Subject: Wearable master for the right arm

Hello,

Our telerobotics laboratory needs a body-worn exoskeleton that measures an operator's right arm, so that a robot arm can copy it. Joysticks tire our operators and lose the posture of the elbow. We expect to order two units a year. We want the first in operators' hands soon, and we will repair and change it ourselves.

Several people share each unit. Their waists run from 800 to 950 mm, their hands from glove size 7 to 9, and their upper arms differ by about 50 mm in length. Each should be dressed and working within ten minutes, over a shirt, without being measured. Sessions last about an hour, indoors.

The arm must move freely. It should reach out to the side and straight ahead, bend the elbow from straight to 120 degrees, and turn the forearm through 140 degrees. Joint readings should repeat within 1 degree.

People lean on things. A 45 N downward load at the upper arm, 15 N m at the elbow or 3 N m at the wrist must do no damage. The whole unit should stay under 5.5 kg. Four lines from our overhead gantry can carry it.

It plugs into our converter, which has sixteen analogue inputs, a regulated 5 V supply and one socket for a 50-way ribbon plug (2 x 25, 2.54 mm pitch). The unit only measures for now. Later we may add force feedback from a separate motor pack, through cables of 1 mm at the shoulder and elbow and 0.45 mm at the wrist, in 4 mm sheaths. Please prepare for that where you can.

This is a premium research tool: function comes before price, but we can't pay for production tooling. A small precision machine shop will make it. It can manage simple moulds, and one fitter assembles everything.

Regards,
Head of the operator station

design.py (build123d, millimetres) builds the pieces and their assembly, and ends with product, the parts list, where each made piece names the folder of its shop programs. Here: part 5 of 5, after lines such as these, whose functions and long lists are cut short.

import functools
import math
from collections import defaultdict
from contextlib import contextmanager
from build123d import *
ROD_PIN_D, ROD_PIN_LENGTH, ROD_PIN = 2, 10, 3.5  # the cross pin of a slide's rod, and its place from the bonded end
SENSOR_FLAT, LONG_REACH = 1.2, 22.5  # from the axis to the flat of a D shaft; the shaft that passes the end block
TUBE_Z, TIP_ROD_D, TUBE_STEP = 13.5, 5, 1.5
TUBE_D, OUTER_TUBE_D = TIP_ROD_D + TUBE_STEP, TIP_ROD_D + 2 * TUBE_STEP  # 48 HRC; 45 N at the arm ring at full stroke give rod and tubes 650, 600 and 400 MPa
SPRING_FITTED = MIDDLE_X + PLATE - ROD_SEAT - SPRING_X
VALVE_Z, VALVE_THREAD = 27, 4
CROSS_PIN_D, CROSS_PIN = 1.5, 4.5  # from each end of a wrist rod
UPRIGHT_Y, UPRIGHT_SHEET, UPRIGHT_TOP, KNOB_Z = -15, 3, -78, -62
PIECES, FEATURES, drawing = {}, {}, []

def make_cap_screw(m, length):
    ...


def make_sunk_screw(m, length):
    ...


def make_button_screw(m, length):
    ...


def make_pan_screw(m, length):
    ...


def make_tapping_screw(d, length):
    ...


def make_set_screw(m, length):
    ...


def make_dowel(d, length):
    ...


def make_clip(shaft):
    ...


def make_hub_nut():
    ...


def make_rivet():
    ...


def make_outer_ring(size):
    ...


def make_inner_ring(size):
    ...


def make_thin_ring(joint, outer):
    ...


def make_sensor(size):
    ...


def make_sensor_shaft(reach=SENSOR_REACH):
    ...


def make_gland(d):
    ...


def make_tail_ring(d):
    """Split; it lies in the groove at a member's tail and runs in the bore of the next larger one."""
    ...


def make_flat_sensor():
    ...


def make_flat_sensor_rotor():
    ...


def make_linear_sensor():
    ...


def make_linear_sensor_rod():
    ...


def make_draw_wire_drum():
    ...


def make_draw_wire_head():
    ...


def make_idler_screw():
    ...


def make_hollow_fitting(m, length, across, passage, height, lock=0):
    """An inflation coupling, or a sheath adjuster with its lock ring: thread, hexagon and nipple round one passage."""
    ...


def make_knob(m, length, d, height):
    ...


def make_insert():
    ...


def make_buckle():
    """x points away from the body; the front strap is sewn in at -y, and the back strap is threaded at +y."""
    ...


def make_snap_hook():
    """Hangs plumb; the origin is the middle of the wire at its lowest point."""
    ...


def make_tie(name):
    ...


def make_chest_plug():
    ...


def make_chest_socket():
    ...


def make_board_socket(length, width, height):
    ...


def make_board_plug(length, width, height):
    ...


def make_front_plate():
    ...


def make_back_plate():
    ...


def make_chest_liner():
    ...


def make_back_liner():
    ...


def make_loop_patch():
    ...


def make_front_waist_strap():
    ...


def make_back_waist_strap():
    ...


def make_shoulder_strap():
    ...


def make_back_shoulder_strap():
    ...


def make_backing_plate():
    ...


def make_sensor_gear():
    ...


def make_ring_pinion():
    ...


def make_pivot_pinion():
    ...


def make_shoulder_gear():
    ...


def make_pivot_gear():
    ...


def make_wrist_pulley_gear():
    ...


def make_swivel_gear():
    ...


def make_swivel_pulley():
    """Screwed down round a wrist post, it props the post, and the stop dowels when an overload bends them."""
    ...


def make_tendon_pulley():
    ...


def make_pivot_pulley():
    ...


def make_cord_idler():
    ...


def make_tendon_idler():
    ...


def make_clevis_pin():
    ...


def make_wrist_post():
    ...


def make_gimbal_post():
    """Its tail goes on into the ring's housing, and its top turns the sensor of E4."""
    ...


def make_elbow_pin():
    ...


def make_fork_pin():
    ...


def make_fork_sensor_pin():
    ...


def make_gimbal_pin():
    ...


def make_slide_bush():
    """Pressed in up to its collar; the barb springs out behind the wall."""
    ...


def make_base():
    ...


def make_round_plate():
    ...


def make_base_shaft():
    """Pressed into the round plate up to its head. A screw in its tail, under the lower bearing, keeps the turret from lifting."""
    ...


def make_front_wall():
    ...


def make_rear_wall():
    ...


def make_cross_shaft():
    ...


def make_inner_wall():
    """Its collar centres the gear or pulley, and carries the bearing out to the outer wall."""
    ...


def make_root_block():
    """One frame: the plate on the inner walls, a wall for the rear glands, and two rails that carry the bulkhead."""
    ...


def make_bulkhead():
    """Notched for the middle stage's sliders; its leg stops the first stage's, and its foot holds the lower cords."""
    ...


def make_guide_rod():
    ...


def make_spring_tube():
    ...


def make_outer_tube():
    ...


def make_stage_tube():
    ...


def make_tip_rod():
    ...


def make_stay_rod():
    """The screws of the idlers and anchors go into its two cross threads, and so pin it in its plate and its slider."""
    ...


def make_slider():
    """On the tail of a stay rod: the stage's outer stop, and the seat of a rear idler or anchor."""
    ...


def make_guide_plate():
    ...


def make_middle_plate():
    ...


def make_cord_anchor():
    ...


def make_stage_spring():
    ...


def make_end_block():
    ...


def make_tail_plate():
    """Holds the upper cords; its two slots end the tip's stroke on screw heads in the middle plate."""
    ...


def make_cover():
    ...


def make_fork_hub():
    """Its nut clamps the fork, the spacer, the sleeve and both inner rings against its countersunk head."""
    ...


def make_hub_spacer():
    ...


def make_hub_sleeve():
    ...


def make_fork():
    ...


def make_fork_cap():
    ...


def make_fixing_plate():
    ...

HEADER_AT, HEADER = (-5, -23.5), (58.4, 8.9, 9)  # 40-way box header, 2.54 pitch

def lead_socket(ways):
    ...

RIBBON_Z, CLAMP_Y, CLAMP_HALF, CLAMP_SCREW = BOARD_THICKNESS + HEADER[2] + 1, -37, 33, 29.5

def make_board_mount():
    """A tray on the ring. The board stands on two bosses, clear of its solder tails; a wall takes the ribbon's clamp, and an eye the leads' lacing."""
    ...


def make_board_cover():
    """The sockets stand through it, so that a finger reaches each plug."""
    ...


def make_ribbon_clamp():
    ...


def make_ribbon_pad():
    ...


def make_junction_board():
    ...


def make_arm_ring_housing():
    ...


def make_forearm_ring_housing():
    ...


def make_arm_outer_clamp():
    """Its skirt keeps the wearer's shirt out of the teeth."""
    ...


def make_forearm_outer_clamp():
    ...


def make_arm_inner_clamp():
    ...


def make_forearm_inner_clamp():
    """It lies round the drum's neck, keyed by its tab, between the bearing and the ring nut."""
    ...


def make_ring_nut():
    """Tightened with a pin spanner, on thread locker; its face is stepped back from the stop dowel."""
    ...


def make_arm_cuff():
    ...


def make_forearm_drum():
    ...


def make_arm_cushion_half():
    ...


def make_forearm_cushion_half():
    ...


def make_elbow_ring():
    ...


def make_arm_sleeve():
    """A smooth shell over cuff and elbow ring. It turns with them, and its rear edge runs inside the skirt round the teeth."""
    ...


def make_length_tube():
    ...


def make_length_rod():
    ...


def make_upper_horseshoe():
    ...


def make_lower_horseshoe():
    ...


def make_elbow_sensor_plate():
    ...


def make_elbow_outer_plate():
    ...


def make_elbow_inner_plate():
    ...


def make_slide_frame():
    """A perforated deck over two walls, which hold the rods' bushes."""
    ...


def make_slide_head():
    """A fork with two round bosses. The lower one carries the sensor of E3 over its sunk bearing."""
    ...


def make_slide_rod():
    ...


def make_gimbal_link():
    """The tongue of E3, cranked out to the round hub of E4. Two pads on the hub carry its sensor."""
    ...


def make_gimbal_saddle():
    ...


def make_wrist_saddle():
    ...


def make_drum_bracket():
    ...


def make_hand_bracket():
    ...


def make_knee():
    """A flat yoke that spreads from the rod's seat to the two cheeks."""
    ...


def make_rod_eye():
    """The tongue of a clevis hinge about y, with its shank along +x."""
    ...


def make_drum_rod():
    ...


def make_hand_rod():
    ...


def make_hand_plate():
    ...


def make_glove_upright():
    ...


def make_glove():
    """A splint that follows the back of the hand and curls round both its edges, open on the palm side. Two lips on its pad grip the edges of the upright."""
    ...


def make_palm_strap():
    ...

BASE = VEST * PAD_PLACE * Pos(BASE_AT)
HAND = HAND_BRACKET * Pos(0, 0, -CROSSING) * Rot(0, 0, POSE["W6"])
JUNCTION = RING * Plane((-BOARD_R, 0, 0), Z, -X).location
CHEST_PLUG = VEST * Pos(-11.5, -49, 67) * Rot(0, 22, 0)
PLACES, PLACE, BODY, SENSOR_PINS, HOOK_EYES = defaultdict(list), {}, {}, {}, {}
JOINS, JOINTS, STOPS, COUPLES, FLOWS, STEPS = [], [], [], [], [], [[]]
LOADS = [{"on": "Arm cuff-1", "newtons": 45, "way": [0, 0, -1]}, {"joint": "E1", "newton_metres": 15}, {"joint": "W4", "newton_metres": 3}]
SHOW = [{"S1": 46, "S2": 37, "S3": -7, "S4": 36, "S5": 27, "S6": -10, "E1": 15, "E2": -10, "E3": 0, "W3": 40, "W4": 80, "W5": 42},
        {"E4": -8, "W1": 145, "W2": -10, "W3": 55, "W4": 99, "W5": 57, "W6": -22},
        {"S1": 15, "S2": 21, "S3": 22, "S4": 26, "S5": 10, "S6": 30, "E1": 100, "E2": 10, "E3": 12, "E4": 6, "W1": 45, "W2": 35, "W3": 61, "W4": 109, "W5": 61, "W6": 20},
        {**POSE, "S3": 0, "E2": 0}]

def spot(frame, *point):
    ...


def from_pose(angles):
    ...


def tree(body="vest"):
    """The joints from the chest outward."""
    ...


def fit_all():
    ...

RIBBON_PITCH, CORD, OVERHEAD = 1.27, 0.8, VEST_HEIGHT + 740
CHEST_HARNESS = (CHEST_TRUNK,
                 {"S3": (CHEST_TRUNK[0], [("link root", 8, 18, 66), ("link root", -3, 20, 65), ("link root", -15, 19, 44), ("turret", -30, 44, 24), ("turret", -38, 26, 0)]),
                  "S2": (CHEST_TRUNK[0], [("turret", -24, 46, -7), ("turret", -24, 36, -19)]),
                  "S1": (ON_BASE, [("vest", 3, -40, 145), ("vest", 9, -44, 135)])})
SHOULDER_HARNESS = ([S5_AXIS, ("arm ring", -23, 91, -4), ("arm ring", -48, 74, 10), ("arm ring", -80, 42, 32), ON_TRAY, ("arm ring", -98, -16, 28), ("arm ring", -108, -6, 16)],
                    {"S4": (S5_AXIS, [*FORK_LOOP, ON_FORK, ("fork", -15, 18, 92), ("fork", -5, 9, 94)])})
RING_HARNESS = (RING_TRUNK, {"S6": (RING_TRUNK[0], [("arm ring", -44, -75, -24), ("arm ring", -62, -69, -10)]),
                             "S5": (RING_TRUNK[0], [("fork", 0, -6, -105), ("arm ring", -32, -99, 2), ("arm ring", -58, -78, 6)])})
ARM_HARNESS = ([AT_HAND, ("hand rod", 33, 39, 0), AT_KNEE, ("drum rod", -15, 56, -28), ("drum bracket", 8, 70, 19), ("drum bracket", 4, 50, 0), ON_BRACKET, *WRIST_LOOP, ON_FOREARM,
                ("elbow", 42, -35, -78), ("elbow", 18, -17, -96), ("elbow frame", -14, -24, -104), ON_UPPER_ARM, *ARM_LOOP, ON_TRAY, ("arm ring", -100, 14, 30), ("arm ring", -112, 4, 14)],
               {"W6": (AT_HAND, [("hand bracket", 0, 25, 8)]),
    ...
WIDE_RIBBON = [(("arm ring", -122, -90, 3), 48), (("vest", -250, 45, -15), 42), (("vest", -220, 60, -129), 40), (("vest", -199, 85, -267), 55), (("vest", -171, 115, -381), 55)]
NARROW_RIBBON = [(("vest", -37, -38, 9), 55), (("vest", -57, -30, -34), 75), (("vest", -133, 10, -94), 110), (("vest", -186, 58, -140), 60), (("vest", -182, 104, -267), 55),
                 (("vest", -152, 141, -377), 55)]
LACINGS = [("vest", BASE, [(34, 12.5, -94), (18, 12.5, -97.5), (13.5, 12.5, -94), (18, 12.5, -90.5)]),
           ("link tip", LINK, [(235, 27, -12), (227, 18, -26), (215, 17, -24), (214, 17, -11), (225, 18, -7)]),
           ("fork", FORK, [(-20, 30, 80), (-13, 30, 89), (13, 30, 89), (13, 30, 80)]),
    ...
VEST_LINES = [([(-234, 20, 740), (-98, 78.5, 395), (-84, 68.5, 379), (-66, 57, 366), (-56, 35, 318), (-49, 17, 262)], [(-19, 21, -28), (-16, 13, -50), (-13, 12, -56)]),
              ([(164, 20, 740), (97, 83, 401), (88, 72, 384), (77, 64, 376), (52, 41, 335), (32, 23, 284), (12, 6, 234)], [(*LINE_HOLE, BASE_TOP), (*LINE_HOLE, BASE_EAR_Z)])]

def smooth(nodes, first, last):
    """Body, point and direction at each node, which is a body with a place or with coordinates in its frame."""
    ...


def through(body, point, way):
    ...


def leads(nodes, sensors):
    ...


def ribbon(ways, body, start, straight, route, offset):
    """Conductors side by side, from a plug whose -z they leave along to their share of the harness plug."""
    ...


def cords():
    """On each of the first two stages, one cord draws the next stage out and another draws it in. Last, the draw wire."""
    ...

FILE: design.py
def lacings():
    for body, frame, corners in LACINGS:
        line = smooth([(body, frame * Pos(corner)) for corner in corners + corners[:1]], None, None)
        yield {"d": CORD, "finish": "black fabric", "through": [through(*station) for station in line]}


def overhead_lines():
    for body, ring in HOOK_EYES.items():
        x, y, z = spot(ring, 0, 0, 0)
        yield {"d": 2.5, "finish": "white fabric", "through": [[body, [x, y, z]], ["vest", [x - 16, y, OVERHEAD]]]}
    for on_vest, on_base in VEST_LINES:
        line = smooth([*(("vest", *point) for point in on_vest), *(("vest", BASE * Pos(point)) for point in on_base)], None, None)
        line[1] = (*line[1][:2], line[0][2])
        yield {"d": 1.5, "finish": "#d8d2c4 fabric", "through": [through(*station) for station in line]}


def cables():
    header = JUNCTION * Pos(HEADER_AT[0], HEADER_AT[1] - HEADER[1] / 2 + 0.6, RIBBON_Z) * Rot(-90, 0, 180)
    return [*leads(*CHEST_HARNESS), *leads(*SHOULDER_HARNESS), *leads(*RING_HARNESS), *leads(*ARM_HARNESS),
            *ribbon(40, "arm ring", header, HEADER_AT[1] - CLAMP_Y, WIDE_RIBBON, -5 * RIBBON_PITCH), *ribbon(9, "vest", CHEST_PLUG * Pos(0, 0, -22), 3, NARROW_RIBBON, 20 * RIBBON_PITCH),
            *cords(), *lacings(), *overhead_lines()]


if __name__ == "__main__":
    fit_all()
    assembly = Compound(children=[
        *[place * make_front_plate() for place in PLACES["Front plate"]],  # Front plate
        *[place * make_back_plate() for place in PLACES["Back plate"]],  # Back plate
        *[place * make_chest_liner() for place in PLACES["Chest liner"]],  # Chest liner
        *[place * make_back_liner() for place in PLACES["Back liner"]],  # Back liner
        *[place * make_loop_patch() for place in PLACES["Loop patch"]],  # Loop patch
        *[place * make_front_waist_strap() for place in PLACES["Front waist strap"]],  # Front waist strap
        *[place * make_back_waist_strap() for place in PLACES["Back waist strap"]],  # Back waist strap
        *[place * make_shoulder_strap() for place in PLACES["Shoulder strap"]],  # Shoulder strap
        *[place * make_back_shoulder_strap() for place in PLACES["Back shoulder strap"]],  # Back shoulder strap
        *[place * make_backing_plate() for place in PLACES["Backing plate"]],  # Backing plate
        *[place * make_sensor_gear() for place in PLACES["Sensor gear"]],  # Sensor gear
        *[place * make_ring_pinion() for place in PLACES["Ring pinion"]],  # Ring pinion
        *[place * make_shoulder_gear() for place in PLACES["Shoulder gear"]],  # Shoulder gear
        *[place * make_pivot_gear() for place in PLACES["Pivot gear"]],  # Pivot gear
        *[place * make_pivot_pinion() for place in PLACES["Pivot pinion"]],  # Pivot pinion
        *[place * make_pivot_pulley() for place in PLACES["Pivot pulley"]],  # Pivot pulley
        *[place * make_wrist_pulley_gear() for place in PLACES["Wrist pulley gear"]],  # Wrist pulley gear
        *[place * make_swivel_gear() for place in PLACES["Swivel gear"]],  # Swivel gear
        *[place * make_swivel_pulley() for place in PLACES["Swivel pulley"]],  # Swivel pulley
        *[place * make_tendon_pulley() for place in PLACES["Tendon pulley"]],  # Tendon pulley
        *[place * make_cord_idler() for place in PLACES["Cord idler"]],  # Cord idler
        *[place * make_tendon_idler() for place in PLACES["Tendon idler"]],  # Tendon idler
        *[place * make_clevis_pin() for place in PLACES["Clevis pin"]],  # Clevis pin
        *[place * make_wrist_post() for place in PLACES["Wrist post"]],  # Wrist post
        *[place * make_gimbal_post() for place in PLACES["Gimbal post"]],  # Gimbal post
        *[place * make_elbow_pin() for place in PLACES["Elbow pin"]],  # Elbow pin
        *[place * make_fork_pin() for place in PLACES["Fork pin"]],  # Fork pin
        *[place * make_fork_sensor_pin() for place in PLACES["Fork sensor pin"]],  # Fork sensor pin
        *[place * make_gimbal_pin() for place in PLACES["Gimbal pin"]],  # Gimbal pin
        *[place * make_slide_bush() for place in PLACES["Slide bush"]],  # Slide bush
        *[place * make_base() for place in PLACES["Base"]],  # Base
        *[place * make_round_plate() for place in PLACES["Round plate"]],  # Round plate
        *[place * make_base_shaft() for place in PLACES["Base shaft"]],  # Base shaft
        *[place * make_front_wall() for place in PLACES["Front wall"]],  # Front wall
        *[place * make_rear_wall() for place in PLACES["Rear wall"]],  # Rear wall
        *[place * make_cross_shaft() for place in PLACES["Cross shaft"]],  # Cross shaft
        *[place * make_inner_wall() for place in PLACES["Inner wall"]],  # Inner wall
        *[place * make_root_block() for place in PLACES["Root block"]],  # Root block
        *[place * make_bulkhead() for place in PLACES["Bulkhead"]],  # Bulkhead
        *[place * make_guide_rod() for place in PLACES["Guide rod"]],  # Guide rod
        *[place * make_spring_tube() for place in PLACES["Spring tube"]],  # Spring tube
        *[place * make_outer_tube() for place in PLACES["Outer tube"]],  # Outer tube
        *[place * make_stage_tube() for place in PLACES["Stage tube"]],  # Stage tube
        *[place * make_tip_rod() for place in PLACES["Tip rod"]],  # Tip rod
        *[place * make_stay_rod() for place in PLACES["Stay rod"]],  # Stay rod
        *[place * make_slider() for place in PLACES["Slider"]],  # Slider
        *[place * make_guide_plate() for place in PLACES["Guide plate"]],  # Guide plate
        *[place * make_middle_plate() for place in PLACES["Middle plate"]],  # Middle plate
        *[place * make_cord_anchor() for place in PLACES["Cord anchor"]],  # Cord anchor
        *[place * make_stage_spring() for place in PLACES["Stage spring"]],  # Stage spring
        *[place * make_end_block() for place in PLACES["End block"]],  # End block
        *[place * make_tail_plate() for place in PLACES["Tail plate"]],  # Tail plate
        *[place * make_cover() for place in PLACES["Cover"]],  # Cover
        *[place * make_fork_hub() for place in PLACES["Fork hub"]],  # Fork hub
        *[place * make_hub_spacer() for place in PLACES["Hub spacer"]],  # Hub spacer
        *[place * make_hub_sleeve() for place in PLACES["Hub sleeve"]],  # Hub sleeve
        *[place * make_fork() for place in PLACES["Fork"]],  # Fork
        *[place * make_fork_cap() for place in PLACES["Fork cap"]],  # Fork cap
        *[place * make_fixing_plate() for place in PLACES["Fixing plate"]],  # Fixing plate
        *[place * make_board_mount() for place in PLACES["Board mount"]],  # Board mount
        *[place * make_board_cover() for place in PLACES["Board cover"]],  # Board cover
        *[place * make_ribbon_clamp() for place in PLACES["Ribbon clamp"]],  # Ribbon clamp
        *[place * make_ribbon_pad() for place in PLACES["Ribbon pad"]],  # Ribbon pad
        *[place * make_junction_board() for place in PLACES["Junction board"]],  # Junction board
        *[place * make_arm_ring_housing() for place in PLACES["Arm ring housing"]],  # Arm ring housing
        *[place * make_forearm_ring_housing() for place in PLACES["Forearm ring housing"]],  # Forearm ring housing
        *[place * make_arm_outer_clamp() for place in PLACES["Arm outer clamp"]],  # Arm outer clamp
        *[place * make_forearm_outer_clamp() for place in PLACES["Forearm outer clamp"]],  # Forearm outer clamp
        *[place * make_arm_inner_clamp() for place in PLACES["Arm inner clamp"]],  # Arm inner clamp
        *[place * make_forearm_inner_clamp() for place in PLACES["Forearm inner clamp"]],  # Forearm inner clamp
        *[place * make_ring_nut() for place in PLACES["Ring nut"]],  # Ring nut
        *[place * make_arm_cuff() for place in PLACES["Arm cuff"]],  # Arm cuff
        *[place * make_forearm_drum() for place in PLACES["Forearm drum"]],  # Forearm drum
        *[place * make_arm_cushion_half() for place in PLACES["Arm cushion half"]],  # Arm cushion half
        *[place * make_forearm_cushion_half() for place in PLACES["Forearm cushion half"]],  # Forearm cushion half
        *[place * make_elbow_ring() for place in PLACES["Elbow ring"]],  # Elbow ring

        *[place * make_arm_sleeve() for place in PLACES["Arm sleeve"]],  # Arm sleeve
        *[place * make_length_tube() for place in PLACES["Length tube"]],  # Length tube
        *[place * make_length_rod() for place in PLACES["Length rod"]],  # Length rod
        *[place * make_upper_horseshoe() for place in PLACES["Upper horseshoe"]],  # Upper horseshoe
        *[place * make_lower_horseshoe() for place in PLACES["Lower horseshoe"]],  # Lower horseshoe
        *[place * make_elbow_sensor_plate() for place in PLACES["Elbow sensor plate"]],  # Elbow sensor plate
        *[place * make_elbow_outer_plate() for place in PLACES["Elbow outer plate"]],  # Elbow outer plate
        *[place * make_elbow_inner_plate() for place in PLACES["Elbow inner plate"]],  # Elbow inner plate
        *[place * make_slide_frame() for place in PLACES["Slide frame"]],  # Slide frame
        *[place * make_slide_head() for place in PLACES["Slide head"]],  # Slide head
        *[place * make_slide_rod() for place in PLACES["Slide rod"]],  # Slide rod
        *[place * make_gimbal_link() for place in PLACES["Gimbal link"]],  # Gimbal link
        *[place * make_gimbal_saddle() for place in PLACES["Gimbal saddle"]],  # Gimbal saddle
        *[place * make_wrist_saddle() for place in PLACES["Wrist saddle"]],  # Wrist saddle
        *[place * make_drum_bracket() for place in PLACES["Drum bracket"]],  # Drum bracket
        *[place * make_hand_bracket() for place in PLACES["Hand bracket"]],  # Hand bracket
        *[place * make_knee() for place in PLACES["Knee"]],  # Knee
        *[place * make_rod_eye() for place in PLACES["Rod eye"]],  # Rod eye
        *[place * make_drum_rod() for place in PLACES["Drum rod"]],  # Drum rod
        *[place * make_hand_rod() for place in PLACES["Hand rod"]],  # Hand rod
        *[place * make_hand_plate() for place in PLACES["Hand plate"]],  # Hand plate
        *[place * make_glove_upright() for place in PLACES["Glove upright"]],  # Glove upright
        *[place * make_glove() for place in PLACES["Glove"]],  # Glove
        *[place * make_palm_strap() for place in PLACES["Palm strap"]],  # Palm strap
        *[place * make_hollow_fitting(5, VALVE_THREAD, 9, 2, 9) for place in PLACES["Air coupling"]],  # Air coupling
        *[place * make_thin_ring("S6", False) for place in PLACES["Arm bearing inner ring"]],  # Arm bearing inner ring
        *[place * make_thin_ring("S6", True) for place in PLACES["Arm bearing outer ring"]],  # Arm bearing outer ring
        *[place * make_buckle() for place in PLACES["Buckle"]],  # Buckle
        *[place * make_button_screw(3, 10) for place in PLACES["Button screw M3x10"]],  # Button screw M3x10
        *[place * make_button_screw(3, 12) for place in PLACES["Button screw M3x12"]],  # Button screw M3x12
        *[place * make_button_screw(3, 20) for place in PLACES["Button screw M3x20"]],  # Button screw M3x20
        *[place * make_button_screw(3, 6) for place in PLACES["Button screw M3x6"]],  # Button screw M3x6
        *[place * make_button_screw(3, 8) for place in PLACES["Button screw M3x8"]],  # Button screw M3x8
        *[place * make_button_screw(4, 6) for place in PLACES["Button screw M4x6"]],  # Button screw M4x6
        *[place * make_cap_screw(2.5, 12) for place in PLACES["Cap screw M2.5x12"]],  # Cap screw M2.5x12
        *[place * make_cap_screw(2.5, 22) for place in PLACES["Cap screw M2.5x22"]],  # Cap screw M2.5x22
        *[place * make_cap_screw(2, 4) for place in PLACES["Cap screw M2x4"]],  # Cap screw M2x4
        *[place * make_cap_screw(3, 12) for place in PLACES["Cap screw M3x12"]],  # Cap screw M3x12
        *[place * make_cap_screw(3, 16) for place in PLACES["Cap screw M3x16"]],  # Cap screw M3x16
        *[place * make_cap_screw(3, 4) for place in PLACES["Cap screw M3x4"]],  # Cap screw M3x4
        *[place * make_chest_plug() for place in PLACES["Chest plug"]],  # Chest plug
        *[place * make_chest_socket() for place in PLACES["Chest socket"]],  # Chest socket
        *[place * make_tapping_screw(2.9, 19) for place in PLACES["Clamp screw"]],  # Clamp screw
        *[place * make_clip(4) for place in PLACES["Clip 4"]],  # Clip 4
        *[place * make_clip(6) for place in PLACES["Clip 6"]],  # Clip 6
        *[place * make_dowel(CROSS_PIN_D, 8) for place in PLACES["Cross pin"]],  # Cross pin
        *[place * make_dowel(2, 10) for place in PLACES["Dowel 2x10"]],  # Dowel 2x10
        *[place * make_dowel(2, 8) for place in PLACES["Dowel 2x8"]],  # Dowel 2x8
        *[place * make_dowel(3, 12) for place in PLACES["Dowel 3x12"]],  # Dowel 3x12
        *[place * make_dowel(3, 16) for place in PLACES["Dowel 3x16"]],  # Dowel 3x16
        *[place * make_dowel(4, 12) for place in PLACES["Dowel 4x12"]],  # Dowel 4x12
        *[place * make_dowel(4, 16) for place in PLACES["Dowel 4x16"]],  # Dowel 4x16
        *[place * make_dowel(3, 8) for place in PLACES["Dowel 3x8"]],  # Dowel 3x8
        *[place * make_dowel(5, 16) for place in PLACES["Dowel 5x16"]],  # Dowel 5x16
        *[place * make_draw_wire_drum() for place in PLACES["Draw wire drum"]],  # Draw wire drum
        *[place * make_draw_wire_head() for place in PLACES["Draw wire head"]],  # Draw wire head
        *[place * make_tie("Elbow tie") for place in PLACES["Elbow tie"]],  # Elbow tie
        *[place * make_inner_ring("F686") for place in PLACES["F686 inner ring"]],  # F686 inner ring
        *[place * make_outer_ring("F686") for place in PLACES["F686 outer ring"]],  # F686 outer ring
        *[place * make_inner_ring("F694") for place in PLACES["F694 inner ring"]],  # F694 inner ring
        *[place * make_outer_ring("F694") for place in PLACES["F694 outer ring"]],  # F694 outer ring
        *[place * make_inner_ring("F696") for place in PLACES["F696 inner ring"]],  # F696 inner ring
        *[place * make_outer_ring("F696") for place in PLACES["F696 outer ring"]],  # F696 outer ring
        *[place * make_inner_ring("F606") for place in PLACES["F606 inner ring"]],  # F606 inner ring
        *[place * make_outer_ring("F606") for place in PLACES["F606 outer ring"]],  # F606 outer ring
        *[place * make_inner_ring("F6700") for place in PLACES["F6700 inner ring"]],  # F6700 inner ring
        *[place * make_outer_ring("F6700") for place in PLACES["F6700 outer ring"]],  # F6700 outer ring
        *[place * make_inner_ring("F6900") for place in PLACES["F6900 inner ring"]],  # F6900 inner ring
        *[place * make_outer_ring("F6900") for place in PLACES["F6900 outer ring"]],  # F6900 outer ring
        *[place * make_flat_sensor() for place in PLACES["Flat sensor"]],  # Flat sensor
        *[place * make_flat_sensor_rotor() for place in PLACES["Flat sensor rotor"]],  # Flat sensor rotor
        *[place * make_flat_sensor() for place in PLACES["Gimbal sensor"]],  # Gimbal sensor
        *[place * make_flat_sensor_rotor() for place in PLACES["Gimbal sensor rotor"]],  # Gimbal sensor rotor
        *[place * make_thin_ring("W1", False) for place in PLACES["Forearm bearing inner ring"]],  # Forearm bearing inner ring
        *[place * make_thin_ring("W1", True) for place in PLACES["Forearm bearing outer ring"]],  # Forearm bearing outer ring
        *[place * make_tie("Fork tie") for place in PLACES["Fork tie"]],  # Fork tie
        *[place * make_gland(TIP_ROD_D) for place in PLACES["Gland 5"]],  # Gland 5
        *[place * make_gland(TUBE_D) for place in PLACES["Gland 6.5"]],  # Gland 6.5
        *[place * make_gland(OUTER_TUBE_D) for place in PLACES["Gland 8"]],  # Gland 8
        *[place * make_insert() for place in PLACES["Glove insert"]],  # Glove insert
        *[place * make_knob(4, 8, 26, 15) for place in PLACES["Glove knob"]],  # Glove knob
        *[place * make_board_plug(71.1, *HEADER[1:]) for place in PLACES["Harness plug"]],  # Harness plug
        *[place * make_hub_nut() for place in PLACES["Hub nut"]],  # Hub nut
        *[place * make_idler_screw() for place in PLACES["Idler screw"]],  # Idler screw
        *[place * make_sensor("Large") for place in PLACES["Large sensor"]],  # Large sensor
        *[place * make_sensor_shaft() for place in PLACES["Large sensor shaft"]],  # Large sensor shaft
        *[place * make_board_plug(*lead_socket(12)) for place in PLACES["Lead plug 12"]],  # Lead plug 12
        *[place * make_board_plug(*lead_socket(9)) for place in PLACES["Lead plug 9"]],  # Lead plug 9
        *[place * make_board_socket(*lead_socket(12)) for place in PLACES["Lead socket 12"]],  # Lead socket 12
        *[place * make_board_socket(*lead_socket(9)) for place in PLACES["Lead socket 9"]],  # Lead socket 9
        *[place * make_knob(3, 6, 12, 7) for place in PLACES["Length screw"]],  # Length screw
        *[place * make_sensor("Long") for place in PLACES["Long sensor"]],  # Long sensor
        *[place * make_sensor_shaft(LONG_REACH) for place in PLACES["Long sensor shaft"]],  # Long sensor shaft
        *[place * make_sensor("Multiturn") for place in PLACES["Multiturn sensor"]],  # Multiturn sensor
        *[place * make_sensor_shaft() for place in PLACES["Multiturn sensor shaft"]],  # Multiturn sensor shaft
        *[place * make_pan_screw(2, 10) for place in PLACES["Pan screw M2x10"]],  # Pan screw M2x10
        *[place * make_pan_screw(2, 3) for place in PLACES["Pan screw M2x3"]],  # Pan screw M2x3
        *[place * make_pan_screw(2, 4) for place in PLACES["Pan screw M2x4"]],  # Pan screw M2x4
        *[place * make_pan_screw(2, 6) for place in PLACES["Pan screw M2x6"]],  # Pan screw M2x6
        *[place * make_pan_screw(2, 8) for place in PLACES["Pan screw M2x8"]],  # Pan screw M2x8
        *[place * make_board_socket(*HEADER) for place in PLACES["Ribbon header"]],  # Ribbon header
        *[place * make_board_plug(*HEADER) for place in PLACES["Ribbon plug"]],  # Ribbon plug
        *[place * make_dowel(ROD_PIN_D, ROD_PIN_LENGTH) for place in PLACES["Rod pin"]],  # Rod pin
        *[place * make_set_screw(2, 4) for place in PLACES["Set screw M2x4"]],  # Set screw M2x4
        *[place * make_set_screw(3, 3) for place in PLACES["Set screw M3x3"]],  # Set screw M3x3
        *[place * make_set_screw(3, 5) for place in PLACES["Set screw M3x5"]],  # Set screw M3x5
        *[place * make_set_screw(3, 6) for place in PLACES["Set screw M3x6"]],  # Set screw M3x6
        *[place * make_hollow_fitting(6, 6, 8, 2, 13, lock=3) for place in PLACES["Sheath adjuster"]],  # Sheath adjuster
        *[place * make_sensor("Small") for place in PLACES["Small sensor"]],  # Small sensor
        *[place * make_sensor_shaft() for place in PLACES["Small sensor shaft"]],  # Small sensor shaft
        *[place * make_sensor("Wrist") for place in PLACES["Wrist sensor"]],  # Wrist sensor
        *[place * make_sensor_shaft() for place in PLACES["Wrist sensor shaft"]],  # Wrist sensor shaft
        *[place * make_linear_sensor() for place in PLACES["Linear sensor"]],  # Linear sensor
        *[place * make_linear_sensor_rod() for place in PLACES["Linear sensor rod"]],  # Linear sensor rod
        *[place * make_snap_hook() for place in PLACES["Snap hook"]],  # Snap hook
        *[place * make_rivet() for place in PLACES["Strap rivet"]],  # Strap rivet
        *[place * make_sunk_screw(2.5, 12) for place in PLACES["Sunk screw M2.5x12"]],  # Sunk screw M2.5x12
        *[place * make_sunk_screw(2.5, 14) for place in PLACES["Sunk screw M2.5x14"]],  # Sunk screw M2.5x14
        *[place * make_sunk_screw(2.5, 8) for place in PLACES["Sunk screw M2.5x8"]],  # Sunk screw M2.5x8
        *[place * make_sunk_screw(2, 6) for place in PLACES["Sunk screw M2x6"]],  # Sunk screw M2x6
        *[place * make_sunk_screw(2, 12) for place in PLACES["Sunk screw M2x12"]],  # Sunk screw M2x12
        *[place * make_sunk_screw(3, 10) for place in PLACES["Sunk screw M3x10"]],  # Sunk screw M3x10
        *[place * make_sunk_screw(3, 8) for place in PLACES["Sunk screw M3x8"]],  # Sunk screw M3x8
        *[place * make_tail_ring(TIP_ROD_D) for place in PLACES["Tail ring 5"]],  # Tail ring 5
        *[place * make_tail_ring(TUBE_D) for place in PLACES["Tail ring 6.5"]],  # Tail ring 6.5
    ])

    product = {
        "name": "EXARM telerobotic arm exoskeleton",
        "yearly": 2,
        "pieces": PIECES,
        "bodies": {body: [name for name in BODY if BODY[name] == body] for body in ["vest", *(joint["moves"] for joint in tree())]},
        "joins": JOINS,
        "joints": tree(),
        "stops": STOPS,
        "couples": COUPLES,
        "springs": [{"copy": "Stage spring-1", "from": ["link root", spot(PLACE["Stage spring-1"], 0, 0, 0)], "to": ["middle stage", spot(PLACE["Stage spring-1"], 0, 0, SPRING_FITTED)]}],
        # Supply: one rail, 5 V and 8 mA, from the converter at the far end of the two ribbons. It feeds sixteen 10k tracks.
        # S1, S2, S3: three leads each to the chest plug, then the 9-way ribbon, to converter inputs 1 to 3.
        # S4 to S6, E1 to E4, W1 to W3, W4 to W6: three leads each to the junction board's shoulder, elbow, forearm and hand
        # sockets, then the 40-way ribbon, to inputs 4 to 16. This sensing master has no motors, brakes or stop circuit.
        "cables": cables(),
        "drives": [],  # the wearer's arm moves every axis
        "order": STEPS[0],
        "show": [{"move": from_pose(angles), "seconds": 1.5} for angles in SHOW],
        "tools": [{"on": "Glove-1", "at": spot(HAND, 8, 9, KNOB_Z), "payload_kg": 0}],
        "stands": False,
        "mounted": ["Front plate-1", "Back plate-1"],  # strapped to the wearer's torso
        "spec": {"grams": 4300, "volts": 5, "flows": FLOWS, "loads": LOADS},
    }
